**Background**

Builders of production cells want a floor-mounted six-axis industrial robot arm. It tends machines, handles parts and carries cutting or welding heads. It often stands in the middle of a ring of machines. A separate control cabinet already exists and stays as it is.

**Goals**

- Carry 35 kg, gripper included. The load's centre may lie 90 mm ahead of the tool face and 100 mm beside its axis.
- Reach 1870 mm from the vertical axis to the wrist centre. Also work close in, with the wrist centre 400 mm from the shoulder joint.
- Serve every direction round the base, with no blind sector.
- Roll the forearm ±180°, bend the wrist ±110° and turn the tool ±320°.
- Move the three main joints at 180°/s or more, and the three wrist joints at 360°/s or more.
- Return to a taught point within ±0.05 mm.

**Constraints**

- Mass: 300 kg at most.
- The fixed base, with its cables unplugged, stays within 500 × 450 mm of floor.
- Tool face: ISO 9409-1-50-7-M6.
- The cabinet draws 8 kVA. It gives three-phase 220 V for motors, 24 V for brakes and 5 V for position sensors.
- The arm holds its pose when power fails.
- If the control fails at full speed and load, the three main joints must still be stopped mechanically just past their range. Parts that are cheap and quick to renew may be spent in doing so.
- Protection: IP54, in halls with coolant mist and dust.
- Volume: 400 a year.
- Cost matters as in any middle-priced machine: neither the cheapest arm nor a premium one.

# The design

## What 35 kg at two metres asks of six joints

I number the joints J1 (vertical) to J6 (tool). With 114 mm from J5 to the tool face, the load's centre lies √(204² + 100²) = 227 mm from J5. Links of 770 mm and √(915² + 170²) = 931 mm, on a shoulder 170 mm ahead of J1, reach 1871 mm.

Estimated masses are 48 kg for the upper arm, 29 kg for the elbow and 23 kg for forearm and wrist. Stretched out level:

- J2: 9.81 × (35 × 1.93 + 23 × 1.44 + 29 × 0.84 + 48 × 0.3) ≈ 1370 Nm.
- J3: 9.81 × (35 × 1.16 + 23 × 0.67) ≈ 550 Nm, and about 20 Nm for the elbow itself.
- J4 and J5: 35 × 9.81 × 0.227 = 78 Nm, and about 3 Nm for the wrist.
- J6: 35 × 9.81 × 0.1 = 34 Nm.

## Choices that shape the arm

| Choice | Rejected | Why it loses |
|---|---|---|
| J2 lifts unaided | Balancer | J2 holds the load without one; it would add mass and a linkage |
| Upper arm on one side | Fork round the elbow | A second 770 mm beam, though one is lightly stressed |
| J1 motor beside a hollow reducer | Motor on the axis | It blocks the way of a 32 mm harness |
| J6 motor in the forearm | Motor ahead of J5 | Its 132 mm length puts the load 351 mm from J5: 120 Nm against 100 |
| J4 on taper rollers | Strain wave unit, size 32 | That class allows about 580 Nm of tilt; 1 g upward brings 820 |

## Folding back past the shoulder

The forearm's line lies 170 mm above J3. Folded to −80°, it passes 770 × sin 10° + 170 = 304 mm from J2. Without that offset it would pass at 134 mm, and its 60 mm half height would hit the shoulder barrel of 124 mm radius. The wrist centre comes within 342 mm of J2. The upper arm bows outward between its hubs.

At its 68 mm waist the arm is a box about 105 mm deep with walls of 9 to 14 mm. About 900 Nm × 34 mm / 1.75 × 10⁶ mm⁴ gives 17 MPa, and some 50 MPa at J2's peak torque. Stiffness decides, so it is ductile iron, 2.4 times as stiff as aluminium.

## Six drives against their loads

| Joint | Holds | Motor gives through its gears | Rated | Top speed, motor |
|---|---|---|---|---|
| J1 | – | 14.3 × 107.6 × 0.83 = 1280 Nm | 980 Nm | 202°/s, 3620 rpm |
| J2 | 1370 Nm | 14.3 × 129 × 0.85 = 1570 Nm | 1560 Nm | 211°/s, 4540 rpm |
| J3 | 570 Nm | 6.4 × 111 × 0.85 = 604 Nm | 600 Nm | 234°/s, 4330 rpm |
| J4 | 81 Nm | 2.4 × 49.5 × 0.85 = 101 Nm | 99 Nm | 470°/s, 3880 rpm |
| J5 | 81 Nm | 1.9 × 80 × 0.8 = 122 Nm | 100 Nm | 405°/s, 5400 rpm |
| J6 | 34 Nm | 1.9 × 50 × 0.8 = 76 Nm | 60 Nm | 535°/s, 4460 rpm |

J1 to J4 have cycloidal reducers, J5 and J6 strain wave units. All are bought, as are the motors with brakes and absolute encoders. Belts and open gears sit ahead of the reducers, which divide their play. A pinion of 28 teeth drives J1's hollow gear of 82. J6 is driven by a belt, a cross shaft on the J5 axis and mitre gears, so no cable limits its turn.

A level forearm tilts J4's bearings by 9.81 × (35 × 0.918 + 23 × 0.426) = 411 Nm. Its unit is ordered for 1160 Nm in running and twice that in a stop.

## Leads through a full turn

The harness drops through J1's 54 mm tube into a loose coil of 2¼ turns, 100 mm in radius. J1 winds and opens it like a clock spring. Opened by 182°, it grows to 100 × 810/628 = 129 mm, so its outside lies at 145 mm, about 1 mm from the drum's wall.

A 28 mm conduit runs up inside the upper arm. In the forearm's root the wrist leads form a helix of four turns, which takes up J4.

## Stops that a full turn leaves room for

A fixed 26 mm peg and a 30 mm tab would cost about 20° of J1's turn. So the tab pushes a sliding dog 35 mm either way, and the buffers meet at 182°.

Each buffer is a mild steel cup. The J1 and J2 cup has 182 mm² of wall: J2's peak, 3900 Nm at 147 mm, puts 27 kN on it, or 146 MPa, below yield. In an overrun it folds, at an estimated 65 kN over 36 mm, or 2.3 kJ. J1 at full stretch brings about ½ × 290 kg m² × (3.53 rad/s)² = 1.8 kJ, and J2 an estimated 1.9 kJ. A 44 mm cup would have nothing left at J2, so this one is 54 mm long. J3's smaller cup takes an estimated 47 kN over 19 mm, or 0.9 kJ. J3 brings about ½ × 73 kg m² × (4.08 rad/s)² = 0.6 kJ, and the load's fall adds nearly 0.1 kJ. That would use up a 26 mm cup, so it has 32 mm.

The cast lugs must outlast a folding cup, and ductile iron may yield at 250 MPa. With 65 kN at 20 mm from its foot, a J2 lug 30 mm thick would see 6 × 65,000 × 20 / (34 × 30²) = 255 MPa; at 34 mm it sees 198. J3's lug, with 47 kN at 17 mm, would see 499 MPa if 20 mm thick, and sees 195 at 32 mm. The turret's J2 stops and the root of its J1 tab are thick enough for 180 MPa at most. The elbow's stop is 50 mm of A356, heat-treated to T6, and sees about 100 MPa. Cups and lugs leave J2 248° of turn, and J3 274°.

## Pieces for 400 arms a year

Sand patterns suit this number; permanent dies for links this long do not.

| Pieces | Material | Process | What it asks |
|---|---|---|---|
| Base, turret, upper arm | Ductile iron | Sand cast, milled | Draft, 3 mm stock on machined faces |
| Elbow housing, forearm, wrist body, side covers | Aluminium A356 | Sand cast, heat-treated to T6, milled | Open cores; J5 bores cut in one holding |
| J1 pinion, centre gear | 16MnCr5 | Turned, hobbed, hardened, ground | Run-out for the hob |
| Bevel shafts; stop dog | 42CrMo4 | Turned; sawn and milled | Keyways on one side |
| Tool flange, trunnion, rings, cable tube, J5 input shaft | C45 | Turned, drilled | Seats in line |
| Plates, brackets, bearing cap | Mild steel S235 | Laser-cut; cap's recess milled | One bend at most |
| Buffers; dog keeper | Mild steel S235 | Turned; sawn | Even cup wall |
| Rear cover; cable sleeve | Aluminium 5052; acetal | Laser-cut; turned | Flat; bored first |
| Gaskets; grommets | Nitrile | Die-cut; laser-cut | Flat outlines |

## Building it, and reaching it later

The J1 reducer goes into the turret, the turret onto the base, then the J1 and J2 drives and the upper arm. Wrist, forearm and elbow are built up apart and bolted on through the arm's upper pocket. The wired harness is laid in from the turret both ways, and covers close last.

Dog, keeper and J1 buffers come off the standing robot. The connector plate comes out on its slack leads to bare the encoder battery.

## Check against the brief

| Target | Verdict |
|---|---|
| 35 kg at its offsets | J2, J4, J5 and J6 hold it with 12% or more in hand. Not shown for J3: 570 of 600 Nm, on estimated masses. Tilt ratings of J1 and J4 to be confirmed |
| Reach 1870 mm; close in 400 mm | Met: 1871 and 342 mm |
| No blind sector | Met: ±180° |
| Roll, bend, tool turn | Met: ±200°, ±130°, ±360° for ±180°, ±110°, ±320° |
| 180 and 360°/s | Met without a load: slowest 202 and 405°/s. Missed in lifting 35 kg at full stretch: J2 would need 1370 × 3.14 / 0.85 = 5.1 kW of a 3 kW motor, and J3 and J5 would pass their motors' power by 5 to 6%, so the controller slows them there. Does the buyer accept that, with J2 down to 180 × 3 / 5.1 = 106°/s? Full speed would take a motor of over 5 kW and, with J3 and J5 lifting too, 5.1 + 2.1 + 0.6 = 7.8 kW at the shafts: with losses, more than the cabinet's 8 kVA |
| ±0.05 mm | Missed if J1's load reverses: its gears alone give 0.12 mm. Approached from one side, as ISO 9283 measures it, still to be tested |
| 300 kg | Met: 260 kg |
| Base 500 × 450 mm | Met: 439 × 385 mm |
| Tool face | Met: seven M6 and a 6 mm dowel hole on a 50 mm circle, 31.5 mm recess |
| 8 kVA, 220 V | To be tested: motor ratings add up to 9.95 kW, so the controller must share power; J2 needs 4.54 × 43 = 195 V. Brakes draw 4 A at 24 V and encoders 1 A at 5 V; whether the cabinet gives that is to be confirmed |
| Holds without power | Brake on every motor; to be tested. J2's must be ordered for at least 1370 / 129 = 10.6 Nm, J3's for 570 / 111 = 5.1 Nm |
| Mechanical stops | Not yet met, as an overrun may overload reducers, which aren't cheap. Still to be worked out: the shock on each, from the cup's force and its motor's turning parts. To be tested: crush sample cups; by estimate they keep about a fifth in hand, with 2.3 kJ against 1.9 at J2 and 0.9 against 0.7 at J3. That takes the motors as cut off: still driving at their peaks, they could add 17 kN × 36 mm = 0.6 kJ at J1, 27 kN × 36 mm = 1.0 kJ at J2 and 14 kN × 19 mm = 0.3 kJ at J3, too much for each cup. Either the cups grow, or the cabinet must be shown to cut power first |
| IP54 | To be tested |
| Middle price | Not costed; castings and drives must be priced for 400 a year |

Trade-offs still open:

- J3 has only 5% in hand. Its links must be weighed before release; if they are heavier than estimated, it needs a stronger motor and reducer.
- J3's peak torque takes J4's tilt to about its running rating, so the controller limits acceleration by pose.
- J1's open gears have 0.2 mm of play. That is 0.2 / 82 / 36.75 × 1870 = 0.12 mm at the wrist when the load reverses, so taught points must be approached from one side, which the buyer has yet to agree to. Closer gears wouldn't replace that: a cycloidal reducer commonly loses up to 1 arc minute itself, or 1870 × π / 10800 = 0.54 mm.
- The harness coil's life, and its 1 mm of room, need a cycling test. In an overrun J1 goes on to about 192° and the coil out to 147 mm, into the wall, so it must be wound smaller.
- A full-speed overrun may bend the dog's keeper, or a stop lug if a cup folds much harder than estimated, and overload reducers. All are inspected afterwards. Reducers aren't cheap to renew, so they must be ordered for that shock load, which may add mass and cost.

Shock-rated reducers and a smaller harness coil are still missing from the model below, and hold up its release.

design.py (build123d, millimetres) builds the pieces and their assembly, and ends with product, the parts list, where each made piece names the folder of its shop programs. Its other words: bodies: what moves as one, the first standing still; joins: how the copies of a body hold; joints: a tree, each at 0 in the pose drawn; stops: copies that meet at the end of a range; couples: gears, screws, belts and cables; followers: pushed along until they touch; cables: drawn only; order: each copy with the way it comes from, and how far; show: about six seconds of the product at work; stands: false if it is held, hung or bolted down; mounted: what a wall, door or bench holds; pushed: stays until it is moved on; yearly: how many are made in a year; spec: the ratings, loads, sizes and flows of such a product; drives: what moves each axis; tools: tool points with their payload. Part 1 of 5:

FILE: design.py
"""Six-axis industrial robot arm: 35 kg payload, 1870 mm reach, 260 kg."""

import functools
import math
from typing import NamedTuple

from build123d import *


# ---- Axes
SHOULDER_X, SHOULDER_Z = 170, 480  # J2, ahead of J1 and above the floor
UPPER_ARM = 770  # J2 to J3
ELBOW_RISE = 170  # J3 to the line of J4
FOREARM = 915  # along that line to the wrist centre
FLANGE_X = 114  # wrist centre to the tool face
PAYLOAD = 35  # kg
LEAN = 10

# ---- Foundry and fits
DRAFT = 1.5
STOCK = 3  # on cast faces that are machined
PLAY = 0.04  # of a pilot in its bore, on the diameter
BEARING_FIT, SMALL_BEARING_FIT = 0.03, 0.015  # interference of a thin bearing's rings, on the diameter; the second up to 37 mm
LEAD_IN = 0.5
EDGE_BREAK = 0.3  # on the cut edges that a hand meets; it is left out of the solids
RING_LEAD_IN, RING_LEAD_ANGLE = 0.8, 20  # of a bore that an O-ring slides into: its length in cords, and its angle
GASKET, GASKET_GAP = 1, 0.8  # rubber sheet, and what the screws leave of it
O_RINGS = {  # free bore, cord; each groove is 0.8 cords deep, and one in a pilot stretches its ring by 2 to 3%
    "J1 O-ring": (215, 2.5), "J2 O-ring": (182, 2.5), "J3 O-ring": (133, 2.5), "J4 O-ring": (104, 2), "J6 O-ring": (24, 1.5), "Motor O-ring 130": (104, 2), "Motor O-ring 110": (90, 2),
    "Tube O-ring": (60, 2.5), "Trunnion O-ring": (31, 1.5), "Wrist O-ring": (76, 1.5), "Deck O-ring": (110, 2.5), "Root O-ring": (112, 2), "J5 case O-ring": (62, 1.5), "J5 output O-ring": (90, 1.5),
    "J2 carrier O-ring": (66, 2), "J3 carrier O-ring": (42, 2),
}
FACE_GROOVE = {1.5: 2, 2: 2.6, 2.5: 3.175}  # its width for each cord
DOWELS = {"Reducer dowel": (8, 16), "J4 dowel": (5, 12), "J5 dowel": (4, 10), "Flange dowel": (6, 12)}  # each clocks a link to its reducer
PIN_FIT = 0.02  # interference of a dowel's shank, p6, on the diameter
DIAMOND_LAND, DIAMOND_FLANK = 1 / 8, 30  # each is a diamond pin, so that it doesn't fight the pilot: width of its two lands, in diameters, and slant of its flanks
MARK_W, MARK_DEPTH = 6, 8  # each axis has a pair of notches that take a zeroing gauge

# ---- Base
FOOT_SPAN, FOOT, FOOT_T, FOOT_CORNER = 385, 94, 22, 15
FOOT_STEP = 110  # the lower top of each foot begins here
PLATE, PLATE_T, RELIEF = 340, 25, 3
ANCHOR_D, ANCHOR_NEAR, ANCHOR_FAR = 18, 138, 172
BASE_DOWEL_D, BASE_DOWEL_AT = 10, 148
DRUM_D, DRUM_TOP, DRUM_WALL, DRUM_DRAFT = 323, 186, 13, 1.1
DECK_Z = 154  # underside of the drum's top
BOX_REAR, BOX_W = -212, 224
HATCH_W, HATCH_H, HATCH_Z = 170, 104, 98  # opening behind the connector plate
PANEL_W, PANEL_H, PANEL_T = 204, 140, 4.76  # connector plate
PANEL_SCREWS = [(y, z) for y in (-94, -32, 32, 94) for z in (-62, 62)]
UNDER_D, UNDER_T, UNDER_Z, UNDER_PCD = 320, 2.66, 9, 310  # bottom cover, in its recess
BASE_PAD = (-171, 77, 38, 27, 116)  # x, z, length, height, y of its face
BASE_PAD_PITCH = 24
BASE_LEDGE = (-157, 29, 68, 12, 114)
BASE_PLUG = (45, 165, 26, 161)  # x, z, boss diameter, y of its face
BASE_MARK = (179, 22, 18, 163)  # z, width, height, x of its face
BASE_STOP = (-195.5, 25, 120, 224)  # x, length, width, top

# ---- Stops
# A buffer is a cup of mild steel. It bears its drive's peak torque unharmed (17, 27 and 14 kN at J1, J2 and J3); an overrun at full load and speed folds it, and it is renewed.
STOP_BUFFER = (28, 2.25, 54)  # diameter, wall, length: 65 kN over 36 mm, at J1 and J2
ELBOW_BUFFER = (22, 1.75, 32)  # 47 kN over 19 mm, at J3
BUFFER_FLOOR, BUFFER_SCREW, BUFFER_EDGE = 3, (6, 12), 2  # the last is what its seat leaves round it
# The turret's tab pushes a dog along a groove in the deck. The dog has a buffer on each side, which meets the groove's end at 182 degrees.
DOG_X, DOG_TRAVEL, DOG_FLOOR, DOG_TOP, DOG_BUFFER_Z, DOG_PLAY = -157, 35, 154, 212, 172, 0.5
DOG_SIZE, DOG_WEB, DOG_FOLDS, DOG_TONGUE = 48, 26, 36, (-17, 6)  # its square foot; between the buffers; room for their folds; x of the tongue's sides
DOG_GROOVE = (DOG_SIZE + 2 * DOG_PLAY, 2 * (DOG_TRAVEL + STOP_BUFFER[2]) + DOG_WEB, 6)
GROOVE_BOSS = (-156, 68, 208, 142)  # under it: x, length, width, z
GROOVE_ENDS = (-145, 88, 166, 32, 119)  # they back its ends, outside the walls: x, length, z, height, y of the face
KEEPER, KEEPER_Z, KEEPER_SCREWS = (28, 84, 16), 187, [(-3, y) for y in (-28, 0, 28)]  # a bar in the rear block holds the dog down


class Cycloidal(NamedTuple):
    """A two-stage cycloidal reducer. z = 0 is the seat of its case; the carrier's face looks to +z."""
    od: float  # case flange
    flange: float
    pcd: float
    screw: float
    pilot: float  # case, behind the seat
    depth: float
    rear: float  # all that lies behind the seat
    body: float  # case, ahead of the flange
    face: float  # carrier's face
    carrier: float
    spigot: float  # on the carrier's face
    bolt: float
    bolts: list
    sun: float  # pitch diameter of the input gear
    dowels: tuple  # in the case's seat, and in the carrier's face
    bore: float = 0


def ring(pcd, count, start=0.0):
    """Spots on a bolt circle."""
    return [polar(pcd / 2, start + k * 360 / count) for k in range(count)]


def polar(r, angle):
    return r * math.cos(math.radians(angle)), r * math.sin(math.radians(angle))


def grid(dx, dy):
    """The four corners of a bolt pattern."""
    return [(sx * dx / 2, sy * dy / 2) for sx, sy in ((1, 1), (-1, 1), (-1, -1), (1, -1))]


CASE_SCREWS, SPIGOT_H = 16, 5
J2_RIBS, J3_RIBS = (35, 155, 275), (90, 210, 330)
J1 = Cycloidal(264, 33, 244, 10, 224, 10, 30, 200, 36, 180, 90, 12, ring(150, 12, 7.5), 86, (polar(122, 0), polar(75, 202.5)), 66)
J2 = Cycloidal(240, 18, 214, 10, 190, 28, 28, 192, 53, 172, 60, 12, [polar(72, rib + 60 + 20 * k) for rib in J2_RIBS for k in range(-2, 3)], 40, (polar(107, 180 / CASE_SCREWS), polar(72, J2_RIBS[0])))
J3 = Cycloidal(180, 16, 164, 8, 140, 26, 26, 146, 53, 126, 36, 10, [polar(r, rib + a) for rib in J3_RIBS for r, a in ((50, 20), (50, 45), (33, 60), (50, 75), (50, 100))], 34, (polar(82, 0), polar(50, J3_RIBS[2])))


class Servo(NamedTuple):
    """An AC servo motor with brake and absolute encoder. z = 0 is its flange; the shaft points to +z."""
    frame: float
    notch: float  # of each corner, for the screws
    length: float  # without the encoder
    cap_d: float
    cap: float
    flange: float
    pilot: float
    pilot_h: float
    pcd: float
    screw: float
    shaft: float
    shaft_l: float
    collar: float  # the shaft's shoulder
    key: tuple  # width, height, length
    end_screw: float
    plug: float  # thread of its power socket
    sockets: tuple  # where power and encoder socket lie, as parts of the length


SIGNAL_PLUG = 12  # thread of each encoder socket; no power plug goes into it
MOTOR_GROOVE = 3  # from the flange to the O-ring on the pilot
SERVO_130 = Servo(130, 24, 210, 92, 34, 14, 110, 6, 145, 8, 24, 55, 7, (8, 7, 40), 8, 40, (0.62, 0.9))
SERVO_110 = Servo(110, 20, 196, 70, 28, 12, 95, 6, 130, 8, 22, 45, 7, (6, 6, 32), 6, 23, (0.72, 0.9))
SERVO_80 = Servo(80, 14, 116, 60, 19, 8, 70, 3, 90, 6, 19, 23, 9, (6, 6, 12), 6, 17, (0.7, 0.94))
SERVO_60 = Servo(60, 11, 116, 40, 16, 6, 50, 3, 70, 5, 14, 21, 9, (5, 5, 10), 5, 17, (0.45, 0.75))

# ---- J1 gearing and cable tube
J1_SEAT = 226  # the turret's underside
J1_MODULE, PINION_TEETH, WHEEL_TEETH, GEAR_BACKLASH = 2, 28, 82, 0.1
J1_CRANK_RATIO = 36.75  # centre gear to case
J1_MOTOR_Y, J1_MOTOR_Z = J1_MODULE * (PINION_TEETH + WHEEL_TEETH) / 2, 345
WHEEL_Z, WHEEL_W = 266, 16
PINION_Z, PINION_W, PINION_SHANK, PINION_RECESS = 265, 19, 40, (30, 13)
WHEEL_PILOT, WHEEL_PCD, WHEEL_SCREWS = 76, 112, 6
WHEEL_BEARING, WHEEL_BEARING_Z = (80, 100, 10), 287
SUN_BEARING = (75, 90, 7)  # the second bearing of centre gear and sun, which also bears their weight; it comes in the reducer's carrier
TUBE_OD, TUBE_ID, TUBE_TOP = 60, 54, 310
TUBE_PILOT, TUBE_FLANGE_Z, TUBE_FLANGE_T, TUBE_PCD = 66, 176, 4, 77
TUBE_SEAL, TUBE_SEAL_Z = (TUBE_OD, 80, 8), 300
GROMMET_D, GROMMET_T, GROMMET_Z, GROMMET_GROOVE = 67, 4, 318.5, (66, 6.8)  # two plies
CLAMP_D, CLAMP_T, CLAMP_SCREWS = 62, 3.04, [(-23.5, -5), (23.5, -5), (0, 10.5)]  # two plates squeeze the grommet

# ---- Turret
SKIRT_D = 300
FLOOR_Z, COLLAR_Z, CABLE_HOLE = 316, 328, 63
DOME = [(250, 0, 150, 150), (280, 6, 143, 146), (FLOOR_Z, 14, 134, 134)]  # z, centre x, half length, half width
FACET = ((-152, 250), (-62, FLOOR_Z))  # y, z
SEAT_Y = -74  # J2 and J3 reducers sit on this plane
SHOULDER_D, SHOULDER_BACK = 248, 20
NECK = [(SEAT_Y - STOCK, 243, 227, 112, 280), (-38, 246, 246, 138, 274), (0, SHOULDER_D, 257, 146, 270)]  # y, diameter, x of its belly, x and z of its foot
NECK_BACK = [NECK[-1], (12, 247, 256, 145, 270), (17, 243, 253, 142, 270), (SHOULDER_BACK, 234, 246, 136, 270)]
BELLY_Z = 368
GUSSET = [(-108, 296), (-27, 455), (20, 525), (95, 573)]
GUSSET_T, GUSSET_BLEND = 26, (-90, -22, 16)  # its foot runs out into the facet: from x, to x, radius
WINDOW = (32, 372, 88, 112)  # x, z, width, height
J2_MOTOR_Y, J2_RECESS_D = -16, 206
LUG_X, LUG_Z, LUG_W, LUG_H, LUG_Y = 63, 252, 38, 25, -178  # two transport lugs on each side
HOIST_Y, HOIST_SEAT, HOIST_DEPTH = -34, (32, 600), 23  # on top of the shoulder barrel: diameter and z of the spot face, and the thread, for an eye bolt DIN 580 M12
J2_STOP = (153.5, 337, 32, 36, -125)  # x, z, width, height, y of its end
J2_BLEND = (-93, 14, 58)  # y where it leaves the stop; how far it runs to the rear and to the front
J2_REAR_STOP = (220, 145, 36, 35)  # angle of its face, radius, height, width
J1_VENT = (-11, -82)  # x, y on the facet
TAB_W, TAB_L, TAB_X, TAB_BOTTOM, TAB_TOP = 30, 29, 168, 196, 290
TAB_BOSSES = [(236, 176, 12), (278, 180, 20)]  # z, x of its end, height
TAB_ROOT = (214, 246, 23)  # the tab is thicker just above the stop dog: from z, to z, half width
TOP_BLOCK = (109, 596, 24, 44, -22)  # x, z, width, height, y of its end
MOTOR_PAD = 140
NECK_POCKET = (146, 343, 96, 36, -46)  # x, z, width, height, y of its floor

# ---- Upper arm: z runs from J2 to J3
ARM_Y = SEAT_Y - J2.face
ARM_PARTING, ARM_DRAFT = -185, 2.5
LOWER_HUB_D, UPPER_HUB_D, WAIST = 197, 143, 68
ARM_OUTSIDE = [(-110, -188), (0, -208), (100, -234), (200, -254), (300, -265), (410, -269), (510, -267), (600, -256), (700, -233), (770, -211), (850, -188)]  # z, y
ARM_INSIDE = [(-110, -131), (0, -133), (140, -145), (350, -165), (600, -151), (740, -134), (850, -131)]
ARM_WALL = 10
POCKET_FLOOR, RIB_TOP = -158, -184
LOWER_POCKET = (177, 88, 92)  # diameter at the hub, distance and diameter of its tip
UPPER_POCKET = (130, 114, 38)
SCOOP_Z, SCOOP_DEPTH, SCOOP_R, SCOOP_BOW = 395, 5, 52, 3200
ARM_PADS = [(175, -257), (601, -263)]  # z, y of the face
ARM_PAD_L, ARM_PAD_W, ARM_PAD_PITCH = 52, 24, 35
ARM_LUGS = [(147, 96, 34, 34, -94, (21, 21)), (107, 278, 32, 24, -85, (20.5, 5))]  # radius and angle about its hub, width, height, y of its end, slants of its flanks
LUG_FEET = [(-130, -152, 17), (-115, -150, 12)]  # y where each begins to flare, y of its root, and its spread to each side
ARM_CLIPS, CONDUIT_Y, PIPE_CLIP = (205, 560), -212, (36, 20, 30)  # z of two clips in the channel; diameter, width, and reach of the nut
RIB_BOSSES = [(32, J2_RIBS[2], 17), (54, J2_RIBS[2], 17), (78, J2_RIBS[2], 20), (68, J2_RIBS[0], 26)]  # radius, angle, diameter
POCKET_BOSS = (78, 155, 24, -190)  # radius, angle, diameter, y of its top

# ---- Elbow housing: from J3, x along the forearm
ELBOW_D, ELBOW_BACK = 184, 38
ROLL_D, ROLL_FRONT = 148, 187
ELBOW_W, ELBOW_WALL = 142, 7
CHIN = [(58, 98, 148), (105, 113, 181), (168, 140, 185)]  # z, x of the crease, x of the nose
SLOPE_FOOT, SLOPE = (-86, 82), 37.5  # the rear face leans forward from here
FINS = [(160, -20, 140), (174, -12, 145), (187, 0, 145), (199, 12, 139)]  # z, from x, to x
TOP_PADS, TOP_PAD_Z, TOP_PAD_L, TOP_PAD_W = (92, 166), 249, 24, 60
J3_STOP = (55, 123, -111)  # angle of its upper face, outer radius, y of its end
J3_BUFFER = (11, 105.5, 30)  # its lower face bears a buffer: angle, radius, and how far it lies behind that radius
CHIN_BOSS = (128, 66, 20, 14, -57)  # x, z, length, height, y of its end
J3_MOTOR_Y, J3_RECESS = -18, 118
CONDUIT_D, CONDUIT_AT, CONDUIT_DROP, CONDUIT_BEND, CONDUIT_TURN = 28, (94, 47), 32, 28, -30
REAR_W, REAR_L, REAR_ARCH, REAR_RIM, REAR_T = 136, 199, 88, 8.5, 3.04  # rear cover
ENTRY_M, J3_GLAND, GLAND_HOLES = 32, (0, 128), [(9, -6.5), (7, 6.5)]  # thread of both cable entries; x, z in the far wall; diameter and height of each hole

# ---- J4 but for the collar
COLLAR_D, COLLAR_X, ROOT_X = 144, 190, 222
J4_RING_D, J4_SEAT, J4_WALL_X, J4_INPUT_X = 110, 168, 157, 150
J4_PCD, J4_OUT_PCD, J4_SCREWS = 92, 131, 12
J4_RING_SCREW, J4_RING_THREAD, J4_WASHER, J4_BACK_FACE = 6, 15, (6.4, 12, 1.6), 108  # the washer is ISO 7089
J4_SPIGOT, J4_NOSE_X, ROOT_DEPTH, ROOT_GROOVE = 118, 259, 39, 227  # the unit's nose is the forearm's pilot: diameter, x of its end, depth of its bore, x of its O-ring
J4_BEARING, J4_SEAL, J4_DISCS_X = (80, 110, 20), (95, 110, 6), (216, 232)  # two taper roller bearings 32916 stand back to back, one on each side of the cycloid discs
J4_PIN_RING, J4_THROW, J4_CAM_D, J4_PILLAR_D, J4_PILLARS = 102, 0.8, 51, 10, ring(69, 12)
J4_INPUT_D, J4_INPUT_PCD, J4_BORE, J4_JOURNAL = 54, 43, 36, 44
J4_MOTOR_X, J4_BELT_X = 116, 135
J4_TEETH, J4_BELT, J4_RATIO = (36, 32), 58, 44
J4_PLATE_SCREWS = [(y, z) for y in (-49, 49) for z in (108, 128)]
J4_BOSS_D, J4_SPOT_FACE = 16, 20
MOTOR_PLATE_T = 6.35
SLEEVE_OD, SLEEVE_ID, SLEEVE_FLANGE, SLEEVE_PCD, SLEEVE_END = 34, 28, 62, 52, 120

# ---- Forearm: from J3, x along J4
FORK_END, FORK_R, CROTCH_X = 966, 38, 787
SIDE_Y, CHEEK_Y = 66, 54.5
FOREARM_ROWS = [(ROOT_X - STOCK, 51, 51, 72, 72), (250, 52, 51, 72, 71), (290, 58, 52, 72, 69), (340, 66, 55, 71, 65), (400, 69, 57, 70, 60)]  # x, corner y, corner z, side y, top z
FOREARM_ROOM = (47, 51)  # half width and half height
CASE_Y, CASE_H, CASE_X = 55, 92, (422, 776)  # floor, height and ends of each belt case
WINDOWS, WINDOW_H = [(465, 76), (565, 76), (665, 76), (746, 48)], 66  # x and length of each
COIL_ROOM = [(ROOT_X + ROOT_DEPTH + 4, 41, 41, 58, 58), (290, 48, 45, 62, 60), (325, 52, 47, 57, 56), (395, 52, 47, 57, 52)]  # as the rows above
COIL_R, COIL_X, COIL_TURNS = 35, (308, 385), 4  # the wrist leads lie in it as a helix
LEAD_X, LEAD_SCREWS = 450, [(-8, -38.5), (8, -38.5)]  # bracket of the wrist leads
FORE_PADS, FORE_PAD_Z = (400, 735), 66
COVER_ROWS = [(0, 318, 966, 57, 44), (4.5, 319, 965.5, 56.5, 54), (7, 338, 965, 56, 46), (14, 385, 963, 51, 36), (18.5, 445, 960, 37, 26), (21.2, 490, 955, 19, 14)]  # height, ends, half width, rear corner
COVER_ROOM = [(-3, 330, 961, 52.5, 40), (4, 346, 960.5, 52, 39), (10.3, 390, 959, 48, 34), (14.5, 447, 957, 36, 25), (17.2, 490, 953, 19, 14)]
COVER_SEAT, COVER_NOTCH, COVER_STOCK = 5, 8.5, 2  # under the screw heads; round them; on the cast rim
COVER_BOSS = (15.5, 19.5, 7.5)  # inside, round each notch: width, length, corner
CAP_ROOM, CAP_ROOM_DEPTH = 1, 3.5  # the last boss is milled back at its foot, clear of the bearing cap
COVER_SCREWS = [(428 + 108 * k, z) for k in range(5) for z in (-50.5, 50.5)] + [(957, 0)]
COVER_RIB, TAIL_GAP = (413, 421), 0.15  # ends of the rib that seals across at the first screws; the tail behind it is a fairing, and stands this far off the forearm

# ---- Belts
BELT_PITCH, BELT_W, BELT_Y = 5, 9, 73.5
WRIST_TEETH, J5_BELT, J6_BELT = 32, 132, 172
J5_MOTOR_X, J6_MOTOR_X = (FOREARM - BELT_PITCH * (teeth - WRIST_TEETH) / 2 for teeth in (J5_BELT, J6_BELT))
WRIST_PLATE, WRIST_PLATE_SCREWS = (84, 88), grid(28, 77)

# ---- Wrist: from its centre, x along J6
BARREL_D, BARREL_Y, NECK_D, NECK_X = 110, 53.5, 104, 63
FAR_BARREL, FORK_LEAD_IN = (118, 0, 7), (46, 14)  # diameter round the J5 reducer, and its cone; where each cheek flares, and the angle
# J5 is a hat-type strain wave unit of size 25: 110 and 85 mm, 34 long
J5_OUT_D, J5_OUT_PCD, J5_OUT_T, J5_CASE_D, J5_CASE_PCD, J5_LENGTH, J5_RATIO = 110, 102, 16.5, 85, 77, 34, 80
J5_OUT_Y, J5_WAVE_Y, CUP_D, WAVE_W = CHEEK_Y - J5_LENGTH, 49.5, 63.5, 11
J5_BOSS_D, J5_BOSS_Y, NOSE_BEARING, INPUT_BEARING, INPUT_BEARING_Y = 46, 30, (12, 37, 12), (17, 30, 7), 57  # the two bearings of its input shaft
J5_RECESS = (88, 0.3)  # its seat in the cheek is faced along with the bores
CENTRING_D, CENTRING_Y, CENTRING_T, CENTRING_FLAT = 66, 60, 3.5, 37
GEAR_ROOM_D, GEAR_ROOM_Y, WRIST_HOLLOW, HOLLOW_Y = 34, 17.5, 88, -31
TRUNNION_PCD, TRUNNION_END = 41, 67
CHEEK_BEARING, CHEEK_SEAL, CHEEK_LIP = (50, 65, 7), (50, 58, 4), 54
CAP_D, CAP_BORE, CAP_T, CAP_GAP, CAP_ENDS, CAP_SCREWS = 84, 61.5, 3.42, 0.1, (-10, 34.5), [polar(37.5, angle) for angle in (-95, -40, 40, 95)]  # clamps that bearing
# J6 is a cup-type unit of size 25: a black case with a 107 mm flange, and the bright outer ring of its bearing
RING_D, RING_T, RING_PCD, RING_SCREWS, RING_BODY, J6_CASE_D, J6_CASE_PCD = 107, 10, 96, 12, 85, 86, 77
J6_SEAT, J6_FRONT, J6_OUT_X, J6_RATIO = 94, 108, 103, 50
RING_PILOT, RING_FOOT, RING_TOP, RING_SPOTS = 67, 59, 65, [polar(26, angle) for angle in (60, 120, 240, 300)]  # the wrist ring centres it
TOOL_D, TOOL_PCD, TOOL_RECESS, TOOL_RECESS_H, TOOL_SPIGOT, TOOL_SPIGOT_H = 63, 50, 31.5, 6.5, 20, 3  # ISO 9409-1-50-7-M6
MITRE_MODULE, MITRE_TEETH, MITRE_FACE, MITRE_BACK, MITRE_FRONT, MITRE_BORE = 1.5, 20, 7, 30, 12, 10
MITRE_BACKLASH, SHIM_T = 0.12, 0.5  # a shim pack is made up in steps of 0.05, from 0.2 to 0.8
SHAFT_BEARING, SHAFT_BEARINGS_AT, NOSE_D = (12, 24, 6), (MITRE_BACK + SHIM_T, 56), 33
SHAFT_COLLAR, SHAFT_END = 64, CASE_Y + SERVO_60.shaft_l

# ---- Where the links stand
ARM = Pos(SHOULDER_X, 0, SHOULDER_Z) * Rot(0, -LEAN, 0)
ELBOW = ARM * Pos(0, 0, UPPER_ARM)
FORE = ELBOW * Pos(0, 0, ELBOW_RISE)
WRIST = FORE * Pos(FOREARM, 0, 0)

PITCH = {3: 0.5, 4: 0.7, 5: 0.8, 6: 1, 8: 1.25, 10: 1.5, 12: 1.75}
TAP_DRILL = {3: 2.5, 4: 3.3, 5: 4.2, 6: 5, 8: 6.8, 10: 8.5, 12: 10.2}
CLEAR = {3: 3.4, 4: 4.5, 5: 5.5, 6: 6.6, 8: 9, 10: 11, 12: 13.5}
HEAD = {3: (5.5, 2.5), 4: (7, 3), 5: (8.5, 4), 6: (10, 5), 8: (13, 6), 10: (16, 8), 12: (18, 10)}  # ISO 4762: head, key
CUT = Mode.SUBTRACT
WAYS = {"+X": (1, 0, 0), "-X": (-1, 0, 0), "+Y": (0, 1, 0), "-Y": (0, -1, 0), "+Z": (0, 0, 1), "-Z": (0, 0, -1)}
SIDES = (("-Y", -1), ("+Y", 1))


# ---- Features


def facing(way, x=0.0, y=0.0, z=0.0):
    """The plane through a point that looks that way."""
    return Plane((x, y, z), x_dir=(0, 1, 0) if "X" in way else (1, 0, 0), z_dir=WAYS[way])


def spoke(at, r, angle, z=0.0):
    """The plane at a radius and angle of another, with its x along that radius."""
    return Plane(at.location * Rot(0, 0, angle) * Pos(r, 0, z))


def rod(d, z0, z1, at=Plane.XY, mode=Mode.ADD, spots=((0, 0),)):
    """Cylinders on a plane, from z0 to z1 along its normal."""
    with Locations(at.offset(min(z0, z1))), Locations(*spots):
        Cylinder(d / 2, abs(z1 - z0), align=(Align.CENTER, Align.CENTER, Align.MIN), mode=mode)


def turned(outline, at=Plane.XY, mode=Mode.ADD, rounds=()):
    """Revolves an outline of (diameter, z) about a plane's normal. rounds: (diameter, z, radius) of its fillets."""
    with BuildSketch(Plane(at.origin, x_dir=at.x_dir, z_dir=-at.y_dir)) as half:
        Polygon(*[(d / 2, z) for d, z in outline], align=None)
        for d, z, r in rounds:
            fillet(half.vertices().sort_by_distance((d / 2, z, 0))[0], r)
    revolve(half.sketch, Axis(at.origin, at.z_dir), mode=mode)


def slab(w, h, r, at, length, draft=DRAFT, mode=Mode.ADD, angle=0):
    """A block with round corners that rises from a plane and narrows by its draft."""
    with BuildSketch(at) as foot:
        RectangleRounded(w, h, r, rotation=angle)
    extrude(foot.sketch, length, dir=at.z_dir, taper=draft, mode=mode)


def trim(at, mode=CUT):
    """Takes away all that stands beyond a plane."""
    with Locations(at):
        Box(2400, 2400, 400, align=(Align.CENTER, Align.CENTER, Align.MIN), mode=mode)


class Holes(NamedTuple):
    """A pattern of holes that go into the plane `at`."""
    name: str
    kind: str  # tap, drill or ream
    at: Plane
    spots: list
    d: float
    depth: float  # of the thread, or of the full diameter
    through: bool = False
    seat: tuple = ()  # diameter and height of a counterbore or spot face above the plane
    fine: float = 0  # pitch, if it isn't the coarse one
    tip: float = 140  # angle of the drill's point

    @property
    def pitch(self):
        return self.fine or PITCH[self.d]

    @property
    def core(self):
        """The drill's diameter."""
        return {"tap": self.d - self.fine if self.fine else TAP_DRILL.get(self.d), "ream": round(self.d - 0.2, 1)}.get(self.kind, self.d)

    @property
    def drilled(self):
        """The depth of the drill's full diameter."""
        return self.depth + (0 if self.through or self.kind == "drill" else 3 * self.pitch if self.kind == "tap" else 1)

    @property
    def point(self):
        return self.core / 2 / math.tan(math.radians(self.tip / 2))


def drill(*patterns):
    """Cuts patterns of holes; threads stand at their major diameter."""
    for h in patterns:
        top = [(0, h.seat[1]), (h.seat[0], h.seat[1]), (h.seat[0], 0), (h.d, 0)] if h.seat else [(0, 1), (h.d, 1)]
        end = [(h.core, -h.depth), (h.core, -h.drilled)] if h.drilled > h.depth else []
        with BuildPart(mode=Mode.PRIVATE) as tool:
            turned([*top, (h.d, -h.depth - 0.5), (0, -h.depth - 0.5)] if h.through else [*top, (h.d, -h.depth), *end, (0, -h.drilled - h.point)])
        with Locations(h.at), Locations(*h.spots):
            add(tool.part, mode=CUT)


def lead_in(o_ring=None):
    """Width and length of a bore's chamfer: a slim cone where an O-ring slides in."""
    if not o_ring:
        return LEAD_IN, LEAD_IN
    length = RING_LEAD_IN * O_RINGS[o_ring][1]
    return length * math.tan(math.radians(RING_LEAD_ANGLE)), length


def seat(d, depth, at, o_ring=None):
    """A bored seat with its lead-in."""
    (width, length), above = lead_in(o_ring), STOCK + 1
    turned([(0, above), (d + 2 * width, above), (d + 2 * width, 0), (d, -length), (d, -depth), (0, -depth)], at, CUT)


def buffer_seat(end, across, side, slant, buffer):
    """Where a buffer stands on the drafted flank of a lug. `end` is the lug's end, looking to its root; the flank lies `across` from its origin, and looks to that side of its y."""
    (c, s), (along, lean) = polar(1, slant), polar(1, DRAFT)
    out = end.y_dir * side * c - end.x_dir * s
    return Plane(end.from_local_coords((0, across)) + (end.z_dir * along + out * lean) * (buffer[0] / 2 + BUFFER_EDGE), z_dir=out * along - end.z_dir * lean)


def buffer_hole(at):
    return Holes("buffer screw", "tap", at, [(0, 0)], BUFFER_SCREW[0], BUFFER_SCREW[1] - BUFFER_FLOOR + 1.5)


def face_groove(name, at):
    """The groove of an O-ring in a flat joint."""
    bore, cord = O_RINGS[name]
    inner, outer = bore + cord - FACE_GROOVE[cord], bore + cord + FACE_GROOVE[cord]
    turned([(inner, 0), (outer, 0), (outer, -0.8 * cord), (inner, -0.8 * cord)], at, CUT)


def grease_port(name, at, way, tip=140):
    """The way into a grease room, and the M10 x 1 thread of its plug."""
    return {f"{name} way": Holes(f"way of the {name}", "drill", at, [(0, 0)], 8, way, tip=tip), name: Holes(name, "tap", at, [(0, 0)], 10, 11, fine=1)}


def dowel_hole(name, at, spot, facing_unit=False):
    """Takes half a dowel. facing_unit: the spot is given on the reducer's face, which looks at this one."""
    d, length = DOWELS[name]
    return Holes(name, "ream", at, [(spot[0], -spot[1] if facing_unit else spot[1])], d, length / 2)


def dowel_room(name, z, way, spot):
    """The other half of that hole, in a bought unit."""
    d, length = DOWELS[name]
    rod(d, z, z + way * (length / 2 + 0.5), mode=CUT, spots=[spot])


class Mark(NamedTuple):
    """A notch for the zeroing gauge. It goes into the plane `at`, and runs from its round end, at the origin, along x."""
    at: Plane
    depth: float = MARK_DEPTH
    length: float = 8


def notch(*marks):
    for mark in marks:
        with BuildSketch(mark.at.offset(-mark.depth)) as slot:
            SlotCenterPoint((mark.length / 2, 0), (mark.length, 0), MARK_W)
        extrude(slot.sketch, mark.depth + 2, dir=mark.at.z_dir, mode=CUT)


def egg(d, far, tip, way=1):
    """Two circles and their common tangents."""
    a = math.degrees(math.asin((d - tip) / 2 / far))
    p, q = polar(d / 2, a), polar(tip / 2, a)
    with BuildSketch() as shape:
        with BuildLine():
            ThreePointArc((p[0], way * p[1]), (0, -way * d / 2), (-p[0], way * p[1]))
            Line((-p[0], way * p[1]), (-q[0], way * (far + q[1])))
            ThreePointArc((-q[0], way * (far + q[1])), (0, way * (far + tip / 2)), (q[0], way * (far + q[1])))
            Line((q[0], way * (far + q[1])), (p[0], way * p[1]))
        make_face()
    return shape.sketch


# ---- Base

J1_FACE = J1_SEAT - J1.face
BOX_FACE = facing("-X", BOX_REAR, 0, HATCH_Z)
J1_MARKS = Mark(facing("+Z", BASE_MARK[3], 0, DRUM_TOP), 14), Mark(facing("-Z", BASE_MARK[3], 0, TAB_BOTTOM), 14)  # in the base, and in the turret's tab
GROOVE_FLOOR, KEEPER_SEAT = facing("+Z", DOG_X, 0, DOG_FLOOR), facing("+Z", DOG_X + DOG_TONGUE[0] - DOG_PLAY - KEEPER[0] / 2, 0, KEEPER_Z)
KEEPER_ROOM = (KEEPER[0] + 2 * DOG_PLAY, KEEPER[1] + 2 * DOG_GROOVE[2] + 1, DOG_GROOVE[2])
BRACKET_PAD = (108, 36, 56)  # x, length and width, under the deck
# Grease goes in at the drum's plug, between two carrier screws, up a slanted way into the pilot's recess, and along the cable tube into the reducer.
GREASE_ANGLE, GREASE_SLOPE, GREASE_SLANT, PLUG_SEAT = -52.5, 32, 42, 1.5
GREASE_KNEE = Vector(BASE_PLUG[0], BASE_PLUG[0] * math.tan(math.radians(GREASE_ANGLE)), BASE_PLUG[1])
GREASE_RISE = Vector(*polar(-math.cos(math.radians(GREASE_SLOPE)), GREASE_ANGLE), math.sin(math.radians(GREASE_SLOPE)))
PLUG_FACE, DECK = facing("-Y", BASE_PLUG[0], PLUG_SEAT - BASE_PLUG[3], BASE_PLUG[1]), facing("+Z", z=J1_FACE)
ANCHORS = [spot for a, b in ((ANCHOR_NEAR, ANCHOR_FAR), (ANCHOR_FAR, ANCHOR_NEAR)) for spot in grid(2 * a, 2 * b)]
BASE_HOLES = {
    "anchor": Holes("anchor bolts M16", "drill", facing("-Z"), ANCHORS, ANCHOR_D, FOOT_T, True),
    "dowel": Holes("floor dowels", "ream", facing("-Z"), grid(2 * BASE_DOWEL_AT, 2 * BASE_DOWEL_AT), BASE_DOWEL_D, FOOT_T, True),
    "carrier": Holes("J1 carrier screws", "drill", facing("-Z", z=DECK_Z), J1.bolts, CLEAR[J1.bolt], J1_FACE - DECK_Z, True),
    "under": Holes("bottom cover screws", "tap", facing("-Z", z=UNDER_Z), ring(UNDER_PCD, 8, 22.5), 4, 9),
    "tube": Holes("cable tube screws", "tap", facing("+Z", z=TUBE_FLANGE_Z), ring(TUBE_PCD, 4), 4, 10),
    "bracket": Holes("harness bracket screws", "tap", facing("-Z", z=DECK_Z), [(105, -16), (105, 16)], 6, 12),
    "keeper": Holes("keeper screws", "tap", KEEPER_SEAT, KEEPER_SCREWS, 10, 22),
    "J1 dowel": dowel_hole("Reducer dowel", DECK, J1.dowels[1], True),
    "earth": Holes("earth screw", "tap", facing("-Z", z=DECK_Z), [(-89, 12)], 5, 11),
    "panel": Holes("connector plate screws", "tap", BOX_FACE, PANEL_SCREWS, 5, 10),
    "pad": Holes("cable bracket pad", "tap", facing("-Y", BASE_PAD[0], -BASE_PAD[4], BASE_PAD[1]), [(s * BASE_PAD_PITCH / 2, 0) for s in (-1, 1)], 5, 8),
    "plug": Holes("J1 grease inlet", "tap", PLUG_FACE, [(0, 0)], 10, 11, seat=(16, PLUG_SEAT + 1), fine=1),
    "way": Holes("grease way from the inlet", "drill", PLUG_FACE, [(0, 0)], 9, round(GREASE_KNEE.Y - PLUG_FACE.origin.Y + 2)),
    "slant": Holes("grease way to the reducer", "drill", Plane(GREASE_KNEE + GREASE_RISE * GREASE_SLANT, z_dir=GREASE_RISE), [(0, 0)], 6, GREASE_SLANT),
}


@functools.cache
def base_outside():
    with BuildPart() as base:
        with BuildSketch(Plane.XY.offset(RELIEF)) as plan:
            Rectangle(PLATE, PLATE)
            with Locations(*grid(FOOT_SPAN - FOOT, FOOT_SPAN - FOOT)):
                Rectangle(FOOT, FOOT)
            chamfer(plan.vertices().sort_by_distance((0, 0, 0))[-4:], FOOT_CORNER)
            fillet(plan.vertices(), 8)
        extrude(amount=PLATE_T - RELIEF, taper=DRAFT)
        for x, y in grid(2 * FOOT_STEP + FOOT, 2 * FOOT_STEP + FOOT + 20):
            slab(FOOT, FOOT, 12, facing("+Z", x, y, FOOT_T), 8, -5, CUT)
        with BuildSketch(facing("-Z", z=RELIEF)) as soles:
            add(plan.sketch_local)
            Rectangle(2 * FOOT_SPAN, FOOT_SPAN - 2 * FOOT + 24, mode=CUT)
            Rectangle(FOOT_SPAN - 2 * FOOT + 24, 2 * FOOT_SPAN, mode=CUT)
            Circle(DRUM_D / 2, mode=CUT)
        extrude(amount=RELIEF + STOCK, taper=DRAFT)
        with BuildPart() as drum:
            with BuildSketch(Plane.XY.offset(RELIEF)) as wall:
                Circle(DRUM_D / 2)
                Rectangle(-BOX_REAR + STOCK + 3, BOX_W, align=(Align.MAX, Align.CENTER))
                fillet(wall.vertices().filter_by(lambda v: abs(v.Y) > 1 and v.X > BOX_REAR), 5)
                fillet(wall.vertices().group_by(Axis.X)[0], 7)
            extrude(amount=DRUM_TOP - RELIEF, taper=DRUM_DRAFT)
            fillet(drum.edges().group_by(Axis.Z)[-1], 3)
        turned([(0, PLATE_T - 2), (DRUM_D + 9, PLATE_T - 2), (DRUM_D + 9, PLATE_T + 0.3), (DRUM_D, PLATE_T + 1.5), (DRUM_D - 4, PLATE_T + 10), (0, PLATE_T + 10)], rounds=[(DRUM_D, PLATE_T + 1.5, 5)])
        turned([(0, DRUM_TOP - 1), (J1.carrier + 16, DRUM_TOP - 1), (J1.carrier + 10, J1_FACE + STOCK), (0, J1_FACE + STOCK)])
        x, length, width, top = BASE_STOP
        slab(length, width, 3, facing("+Z", x, 0, DRUM_TOP - 1), top - DRUM_TOP + 1)
    return base.part


@functools.cache
def base_bosses():
    """What stands out of the walls: two-hole pad, ledge, grease boss, zero mark and the backs of the dog's groove."""
    with BuildPart() as bosses:
        for x, z, length, height, y in (BASE_PAD, BASE_LEDGE):
            slab(length, height, 2, facing("-Y", x, 8 - y, z), 8)
        x, z, d, y = BASE_PLUG
        rod(d, 0, -18, facing("-Y", x, -y, z))
        z, width, height, x = BASE_MARK
        slab(width, height, 4, facing("+X", x - 9, 0, z - 3), 9)
        x, length, z, height, y = GROOVE_ENDS
        for way, side in SIDES:
            slab(length, height, 4, facing(way, x, side * (y - 15), z), 15)
    return bosses.part


@functools.cache
def base_room():
    """The hollow under the deck, open to the floor and to the rear"""
    inner, top = DRUM_D - 2 * DRUM_WALL, DECK_Z - STOCK
    with BuildPart() as room:
        turned([(0, -20), (inner, -20), (inner - 8, top + 5), (J1.carrier + 16, top + 5), (J1.carrier, top), (TUBE_PILOT - 8, top), (TUBE_PILOT - 8, J1_FACE + 20), (0, J1_FACE + 20)], rounds=[(inner - 8, top + 5, 22)])
        slab(HATCH_W, HATCH_H, 12, BOX_FACE.offset(-120), 150, 0)
        x, length, width = BRACKET_PAD
        slab(length, width, 4, facing("-Z", x, 0, DECK_Z + 4), 4, 5, CUT)
        x, length, width, z = GROOVE_BOSS
        slab(length, width, 8, facing("+Z", x, 0, z), DRUM_TOP - z, -5, CUT)
    return room.part


def make_base():
    with BuildPart() as base:
        add([base_outside(), base_bosses()])
        add(base_room(), mode=CUT)
        trim(facing("-Z"))
        trim(BOX_FACE)
        rod(J1.carrier + 30, J1_FACE, J1_FACE + 10, mode=CUT)
        rod(UNDER_D + 2, 0, UNDER_Z, mode=CUT)
        rod(J1.carrier + 20, DECK_Z - 6, DECK_Z, mode=CUT)
        seat(J1.spigot, J1_FACE - TUBE_FLANGE_Z, DECK)
        face_groove("Deck O-ring", DECK)
        seat(TUBE_PILOT, TUBE_FLANGE_Z - DECK_Z + 1, facing("+Z", z=TUBE_FLANGE_Z), "Tube O-ring")
        slab(*KEEPER_ROOM, KEEPER_SEAT, BASE_STOP[3] - KEEPER_Z + 1, 0, CUT)
        slab(*DOG_GROOVE, GROOVE_FLOOR, KEEPER_Z - DOG_FLOOR, 0, CUT)
        notch(J1_MARKS[0])
        drill(*BASE_HOLES.values())
    return base.part


DOG_FOOT = KEEPER_Z - DOG_FLOOR - 0.3
DOG_HOLES = [buffer_hole(facing(way, 0, side * DOG_WEB / 2, DOG_BUFFER_Z - DOG_FLOOR))._replace(depth=DOG_WEB / 2, through=True) for way, side in SIDES]
KEEPER_HOLES = Holes("keeper screws", "drill", facing("+Z", z=KEEPER[2]), KEEPER_SCREWS, CLEAR[10], KEEPER[2], True)
STANDING = (Align.CENTER, Align.CENTER, Align.MIN)


def make_stop_dog():
    """Its outer runner slides under the keeper, and its tongue stands in the way of the turret's tab. With the keeper off, it lifts and comes out sideways under the turret's skirt."""
    with BuildPart() as dog:
        Box(DOG_SIZE, DOG_SIZE, DOG_FOOT, align=STANDING)
        with Locations(*[(0, side * (DOG_WEB + DOG_SIZE) / 2) for way, side in SIDES]):
            Box(DOG_FOLDS, DOG_SIZE, DOG_FOOT, align=STANDING, mode=CUT)
        with Locations((sum(DOG_TONGUE) / 2, 0)):
            Box(DOG_TONGUE[1] - DOG_TONGUE[0], DOG_WEB, DOG_TOP - DOG_FLOOR, align=STANDING)
        drill(*DOG_HOLES)
    return dog.part


def make_dog_keeper():
    with BuildPart() as keeper:
        Box(*KEEPER, align=STANDING)
        drill(KEEPER_HOLES)
    return keeper.part


def buffer_cup(d, wall, length):
    """Its floor is screwed on through its mouth."""
    with BuildPart() as cup:
        rod(d, 0, length)
        rod(d - 2 * wall, BUFFER_FLOOR, length, mode=CUT)
        rod(CLEAR[BUFFER_SCREW[0]], 0, BUFFER_FLOOR, mode=CUT)
    return cup.part


def make_stop_buffer():
    return buffer_cup(*STOP_BUFFER)


def make_elbow_buffer():
    return buffer_cup(*ELBOW_BUFFER)


# ---- Turret

J1_UNDER, J1_PAD = facing("-Z", z=J1_SEAT), facing("+Z", 0, J1_MOTOR_Y, J1_MOTOR_Z)

J2_SEAT, J2_PAD = facing("-Y", SHOULDER_X, SEAT_Y, SHOULDER_Z), facing("+Y", SHOULDER_X, J2_MOTOR_Y, SHOULDER_Z)
J1_CASE_SPOTS, J2_CASE_SPOTS, J3_CASE_SPOTS = ring(J1.pcd, CASE_SCREWS, 180 / CASE_SCREWS), ring(J2.pcd, CASE_SCREWS), ring(J3.pcd, CASE_SCREWS, 180 / CASE_SCREWS)
PINION_ROOM_D, PINION_ROOM_Z, J2_THROAT = 68, 258, 56
TAIL_ROOM, GEAR_ROOF = (J1.body + 10, J1_SEAT + J1.rear + 6), (180, WHEEL_Z + WHEEL_W + 5)  # diameter and top of the cored room round the reducer, and round the centre gear
BEARING_BOSS = WHEEL_BEARING[1] + 12  # hangs from that roof, and is faced away
GALLERY, GALLERY_START = [(70, 256), (124, 256), (122, 280), (108, 301), (70, 301)], 30  # radius, z
SKIRT_CUT, TAB_GAP, J2_FACED = SKIRT_D / 2 - 8, 16, J2.od + 7
BEARING_MOUTH, SEAL_MOUTH = facing("-Z", z=WHEEL_BEARING_Z - 1), facing("-Z", z=WHEEL_BEARING_Z + WHEEL_BEARING[2] + 1)
FACET_FACE = Plane((0, *FACET[0]), x_dir=(1, 0, 0), z_dir=(0, FACET[0][1] - FACET[1][1], FACET[1][0] - FACET[0][0]))
VENT_FACE = FACET_FACE.shift_origin(Axis((*J1_VENT, 0), (0, 0, 1)))
PAD_END, J2_MARK = J1_MOTOR_Y + MOTOR_PAD / 2, Mark(spoke(J2_SEAT, J2.od / 2, ARM_LUGS[0][1]))
TURRET_HOLES = {
    "J1 case": Holes("J1 case screws", "tap", J1_UNDER, J1_CASE_SPOTS, J1.screw, 18),
    "J1 motor": Holes("J1 motor screws", "tap", J1_PAD, ring(SERVO_130.pcd, 4, 45), SERVO_130.screw, 18),
    "J2 case": Holes("J2 case screws", "tap", J2_SEAT, J2_CASE_SPOTS, J2.screw, 20),
    "J2 motor": Holes("J2 motor screws", "tap", J2_PAD, ring(SERVO_130.pcd, 4, 45), SERVO_130.screw, 18),
    "lugs": Holes("transport lugs", "tap", facing("-Y", 0, LUG_Y, LUG_Z), [(-LUG_X, 0), (LUG_X, 0)], 12, 23),
    "far lugs": Holes("transport lugs", "tap", facing("+Y", 0, PAD_END, LUG_Z), [(-LUG_X, 0), (LUG_X, 0)], 12, 23),
    "hoist": Holes("lifting thread", "tap", facing("+Z", SHOULDER_X, HOIST_Y, HOIST_SEAT[1]), [(0, 0)], 12, HOIST_DEPTH, seat=(HOIST_SEAT[0], 2 * STOCK)),
    "tab": Holes("screw of the zeroing gauge", "tap", facing("-Y", TAB_BOSSES[1][1] - 7, 3 - TAB_W / 2, TAB_BOSSES[1][0]), [(0, 0)], 5, 9),
    "J1 dowel": dowel_hole("Reducer dowel", J1_UNDER, J1.dowels[0]),
    "J2 dowel": dowel_hole("Reducer dowel", J2_SEAT, J2.dowels[0]),
    "J2 grease": Holes("J2 grease inlet", "tap", J2_PAD, [(0, -78)], 10, J2_MOTOR_Y - SEAT_Y - J2.depth - 2, True, fine=1),
    **grease_port("J1 grease outlet", VENT_FACE, 26),
}


def neck_outline(y, d, belly, foot_x, foot_z):
    """The shoulder barrel and the neck that sweeps down from it to the skirt."""
    on = lambda angle: (SHOULDER_X + polar(d / 2, angle)[0], SHOULDER_Z + polar(d / 2, angle)[1])
    with BuildSketch(facing("-Y", y=y)) as outline:
        with BuildLine():
            barrel = ThreePointArc(on(200), on(90), on(-8))
            Spline(barrel @ 1, (belly, BELLY_Z), (foot_x, foot_z), tangents=(barrel % 1, (-1, -0.85)))
            Polyline((foot_x, foot_z), (WINDOW[0] + WINDOW[2] / 2 + 2, foot_z), barrel @ 0)
        make_face()
    return outline.sketch


def stop_blend():
    """The foot of the forward stop of J2 sweeps out into the neck, and up along the reducer's flange."""
    (x, z, width, height, end), (top, rear, front), (face, d, belly, foot_x, foot_z) = J2_STOP, J2_BLEND, NECK[0]
    left, right, foot = x - width / 2 + 1, x + width / 2 - 1, face + 1
    with BuildPart() as blend:
        with BuildSketch(Plane.XY.offset(z - height / 2 + 1)) as sweep:
            with BuildLine():
                RadiusArc((left - rear, foot), (left, top), 1.5 * rear)
                Line((left, top), (right, top))
                RadiusArc((right, top), (right + front, foot), 3 * front)
                Line((right + front, foot), (left - rear, foot))
            make_face()
        extrude(sweep.sketch, 2 * height, dir=(0, 0, 1))
        loft([neck_outline(y, d - 2 * inset, belly - inset, foot_x - inset, foot_z) for y, inset in ((foot + 1, 1), (top - 1, 2))], mode=Mode.INTERSECT)
        turned([(0, 0), (J2_FACED + 4, 0), (J2_FACED + 6, 30), (0, 30)], J2_SEAT, CUT)
        trim(Plane((x, foot, z - height / 2 + 1), z_dir=(0, -math.sin(math.radians(DRAFT)), -math.cos(math.radians(DRAFT)))))
    return blend.part


def gusset_blend():
    """A cove along the foot of the gusset."""
    (start, end, radius), (low, high), y = GUSSET_BLEND, FACET, SEAT_Y + 1
    on_facet = lambda y: low[1] + (high[1] - low[1]) * (y - low[0]) / (high[0] - low[0])
    with BuildPart() as blend:
        with BuildSketch(Plane.YZ.offset(start)) as cove:
            Polygon((y - radius, on_facet(y - radius) - 0.2), (y + 0.2, on_facet(y)), (y + 0.2, on_facet(y) + 0.7 * radius), (y + 3, on_facet(y) + 0.7 * radius), (y + 3, on_facet(y - radius) - 0.2), align=None)
            fillet(cove.vertices().sort_by_distance((y, on_facet(y), 0))[0], radius)
        extrude(cove.sketch, end - start, dir=(1, 0, 0))
    return blend.part


@functools.cache
def turret_outside():
    with BuildPart() as turret:
        with BuildPart() as dome:
            rod(SKIRT_D, J1_SEAT - STOCK, DOME[0][0])
            for z, x, rx, ry in DOME:
                with BuildSketch(facing("+Z", x, 0, z)):
                    Ellipse(rx, ry) if rx != ry else Circle(rx)
            loft()
            trim(FACET_FACE)
        with BuildPart() as neck:
            loft([neck_outline(*row) for row in NECK])
            loft([neck_outline(*row) for row in NECK_BACK], ruled=True)
        with BuildPart() as gusset:
            with BuildSketch(facing("-Y", y=SEAT_Y + GUSSET_T)):
                with BuildLine():
                    Line(GUSSET[0], GUSSET[1])
                    ThreePointArc(*GUSSET[1:])
                    Polyline(GUSSET[-1], (GUSSET[-1][0], GUSSET[0][1]), GUSSET[0])
                make_face()
            extrude(amount=GUSSET_T - 1, taper=DRAFT)
            x, z, width, height = WINDOW
            slab(width + 3, height + 3, 16, facing("-Y", x, SEAT_Y + GUSSET_T + 2, z - 8), GUSSET_T + 4, -DRAFT, CUT)
        add(gusset_blend())
        turned([(0, FLOOR_Z - 4), (130, FLOOR_Z - 4), (CABLE_HOLE + 16, COLLAR_Z), (0, COLLAR_Z)])
        for x in (-LUG_X, LUG_X):
            slab(LUG_W + 3, LUG_H + 3, 3, facing("-Y", x, -110, LUG_Z), -110 - LUG_Y)
            slab(LUG_W + 3, LUG_H + 3, 3, facing("+Y", x, 110, LUG_Z), PAD_END - 110)
        x, z, width, height, y = J2_STOP
        slab(width + 2, height + 2, 3, facing("-Y", x, SEAT_Y + 2, z), SEAT_Y + 2 - y)
        add(stop_blend())
        angle, r, height, width = J2_REAR_STOP
        stop = Plane(spoke(J2_SEAT, r, angle).location * Pos(0, width / 2))
        slab(height + 18, width + 16, 6, Plane(stop.location * Pos(-6, 0, -GUSSET_T)), GUSSET_T + 2)
        for rise, spread in ((1, 12), (SEAT_Y - J2_BLEND[0], -2)):
            with BuildSketch(stop.offset(rise)):
                RectangleRounded(height - 2, width + spread, 3)
        loft()
        slab(height, width, 3, stop, SEAT_Y - y)
        x, z, width, height, y = TOP_BLOCK
        for way, length in (("-Y", -y), ("+Y", 10)):
            slab(width, height, 3, facing(way, x, 0, z), length)
        for way in ("-Y", "+Y"):  # zero tab, with the two small bosses of its gauge
            slab(TAB_L, TAB_TOP - TAB_BOTTOM, 3, facing(way, TAB_X - TAB_L / 2, 0, (TAB_TOP + TAB_BOTTOM) / 2), TAB_W / 2)
            slab(TAB_L, TAB_ROOT[1] - TAB_ROOT[0], 3, facing(way, TAB_X - TAB_L / 2, 0, (TAB_ROOT[0] + TAB_ROOT[1]) / 2), TAB_ROOT[2])
            for z, x, height in TAB_BOSSES:
                slab(24, height, 2, facing(way, x - 12, 0, z), TAB_W / 2 - 3)
        top = J1_MOTOR_Z + STOCK + 2
        slab(MOTOR_PAD + 6, top - 244, 14, facing("+Y", 0, J1_MOTOR_Y - MOTOR_PAD / 2 + 2, (top + 244) / 2), MOTOR_PAD - 2, 1)  # J1 motor pad
        turned([(0, SHOULDER_BACK + 1 - J2_MOTOR_Y), (J2_RECESS_D + 3, SHOULDER_BACK + 1 - J2_MOTOR_Y), (J2_RECESS_D, STOCK), (0, STOCK)], J2_PAD, CUT, [(J2_RECESS_D, STOCK, 4)])
        x, z, width, height, y = NECK_POCKET
        slab(width, height, 14, facing("+Y", x, y, z), SHOULDER_BACK + 1 - y, -DRAFT, CUT)
        turned([(0, STOCK + 1), (J2.pilot - 6, STOCK + 1), (J2.pilot - 8, STOCK - J2.depth - 2), (0, STOCK - J2.depth - 2)], J2_SEAT, CUT, [(J2.pilot - 8, STOCK - J2.depth - 2, 4)])
    return turret.part


@functools.cache
def turret_room():
    """The grease room of the J1 gears, and the way up for the cables"""
    with BuildPart() as room:
        (tail, step), (gear, roof), boss, land = TAIL_ROOM, GEAR_ROOF, BEARING_MOUTH.origin.Z - STOCK, J1_SEAT + J1.depth - 2
        turned([(0, J1_SEAT - 30), (J1.pilot - 8, J1_SEAT - 30), (J1.pilot - 8, land), (tail, land), (tail, step), (gear, step + 8), (gear, roof), (BEARING_BOSS, roof), (BEARING_BOSS - 2, boss),
                (CABLE_HOLE - 8, boss), (CABLE_HOLE - 8, COLLAR_Z + 10), (0, COLLAR_Z + 10)], rounds=[(tail, step, 6), (gear, step + 8, 6), (gear, roof, 3)])
        with BuildSketch(Plane.XZ.rotated((0, 0, -GALLERY_START))) as gallery:  # keeps the dome's wall even
            Polygon(*GALLERY, align=None)
            fillet(gallery.vertices(), 6)
        revolve(axis=Axis.Z, revolution_arc=180 + 2 * GALLERY_START)
        rod(PINION_ROOM_D, PINION_ROOM_Z - J1_MOTOR_Z, 30, J1_PAD)
    return room.part


def make_turret():
    with BuildPart() as turret:
        add(turret_outside())
        add(turret_room(), mode=CUT)
        rod(J1.od + 6, 0, 40, J1_UNDER, CUT)
        with BuildSketch(J1_UNDER):  # the skirt is faced all round, up to the zero tab
            SlotArc(CenterArc((0, 0), SKIRT_CUT, TAB_GAP, 360 - 2 * TAB_GAP, mode=Mode.PRIVATE), 19)
        extrude(amount=STOCK + 1, mode=CUT)
        seat(J1.pilot, J1.depth + 1, J1_UNDER, "J1 O-ring")
        rod(BEARING_BOSS + 6, 0, STOCK + 1, BEARING_MOUTH, CUT)
        seat(WHEEL_BEARING[1], WHEEL_BEARING[2] + 1, BEARING_MOUTH)  # a sliding fit: the bearing comes in on its gear
        rod(WHEEL_BEARING[1] - 7, 0, 2, SEAL_MOUTH, CUT)
        seat(TUBE_SEAL[1], TUBE_SEAL_Z + TUBE_SEAL[2] - SEAL_MOUTH.origin.Z, SEAL_MOUTH)
        rod(CABLE_HOLE, TUBE_SEAL_Z, COLLAR_Z + 1, mode=CUT)
        rod(GROMMET_GROOVE[0], GROMMET_Z - GROMMET_GROOVE[1] / 2, GROMMET_Z + GROMMET_GROOVE[1] / 2, mode=CUT)
        slab(MOTOR_PAD + 12, MOTOR_PAD + 12, 2, J1_PAD, 10, 0, CUT)
        seat(SERVO_130.pilot, SERVO_130.pilot_h + 1, J1_PAD, "Motor O-ring 130")
        rod(J2_FACED, 0, STOCK + 1, J2_SEAT, CUT)
        seat(J2.pilot, J2.depth + 2, J2_SEAT, "J2 O-ring")
        rod(J2_RECESS_D - 12, 0, STOCK + 1, J2_PAD, CUT)
        seat(SERVO_130.pilot, SERVO_130.pilot_h + 1, J2_PAD, "Motor O-ring 130")
        rod(J2_THROAT, 0, -40, J2_PAD, CUT)
        notch(J1_MARKS[1], J2_MARK)
        drill(*TURRET_HOLES.values())
    return turret.part


# ---- Upper arm

ARM_ENDS = [(0, J2, J2_RIBS, LOWER_POCKET, 1), (UPPER_ARM, J3, J3_RIBS, UPPER_POCKET, -1)]
BOLT_SEAT_Y, CLIP_SEAT_Y, CLIP_BOSS_Y = POCKET_FLOOR + 2, -157, CONDUIT_Y + PIPE_CLIP[2]
HUB_FACES = [facing("+Y", 0, ARM_Y, z) for z, *_ in ARM_ENDS]
LUG_ENDS = [spoke(facing("-Y", 0, y, z), r, angle) for (r, angle, width, height, y, slants), (z, *_) in zip(ARM_LUGS, ARM_ENDS)]
ARM_MARKS = [Mark(spoke(facing("+Y", 0, y, z), r - height / 2 - 4, -angle), 4, height + 8) for (r, angle, width, height, y, slants), (z, *_) in zip(ARM_LUGS, ARM_ENDS)]
ARM_BUFFERS = [buffer_seat(LUG_ENDS[k], side * ARM_LUGS[k][2] / 2, side, ARM_LUGS[k][-1][side > 0], size) for k, side, size in ((0, -1, STOP_BUFFER), (0, 1, STOP_BUFFER), (1, -1, ELBOW_BUFFER))]
GREASE_DRAINS = [(20, J2_RIBS[2], LOWER_HUB_D), (8, J3_RIBS[0], UPPER_HUB_D)]  # radius and angle of the way out of each carrier, and the hub it runs in
DRAIN_DEPTH = 16


def lug_outline(width, height, slants, grow):
    """x runs outward from the hub; each flank slants so that a buffer is struck square in the middle of its stroke."""
    half = height / 2 + grow
    with BuildSketch() as outline:
        Polygon(*[(x, side * (width / 2 + grow / math.cos(math.radians(slant)) + x * math.tan(math.radians(slant)))) for side, slant in zip((-1, 1), slants) for x in (side * half, -side * half)], align=None)
        fillet(outline.vertices(), 1.5)
    return outline.sketch


def grease_drain(k):
    """Grease goes in on the motor's side, right through the reducer, and out by a plug in the rim of the hub."""
    (r, angle, hub), name = GREASE_DRAINS[k], f"J{k + 2} grease outlet"
    middle, rim = spoke(HUB_FACES[k], r, -angle), spoke(HUB_FACES[k], hub / 2 - 1.5, -angle, -DRAIN_DEPTH)
    return {f"{name} well": Holes(f"well of the {name}", "drill", middle.offset(-SPIGOT_H - 1), [(0, 0)], 8, DRAIN_DEPTH - SPIGOT_H + 1),
            **grease_port(name, Plane(rim.origin, z_dir=rim.x_dir), hub / 2 - r - 0.5, 118)}


ARM_HOLES = {
    **grease_drain(0), **grease_drain(1),
    **{f"J{k + 2} dowel": dowel_hole("Reducer dowel", HUB_FACES[k], unit.dowels[1], True) for k, unit in enumerate((J2, J3))},
    **{f"buffer {k}": buffer_hole(at) for k, at in enumerate(ARM_BUFFERS)},
    "clips": Holes("screws of the conduit's clips", "drill", facing("+Y", y=CLIP_SEAT_Y), [(0, -z) for z in ARM_CLIPS], CLEAR[8], CLIP_SEAT_Y - CLIP_BOSS_Y, True, (18, 7)),
    "J2": Holes("J2 carrier screws", "drill", facing("-Y", y=BOLT_SEAT_Y), J2.bolts, CLEAR[J2.bolt], ARM_Y - BOLT_SEAT_Y, True, (21, 12)),
    "J3": Holes("J3 carrier screws", "drill", facing("-Y", 0, BOLT_SEAT_Y, UPPER_ARM), J3.bolts, CLEAR[J3.bolt], ARM_Y - BOLT_SEAT_Y, True, (18, 12)),
    **{f"pad {k}": Holes("cable bracket pad", "tap", facing("-Y", 0, y, z), [(s * ARM_PAD_PITCH / 2, 0) for s in (-1, 1)], 6, 8) for k, (z, y) in enumerate(ARM_PADS)},
}
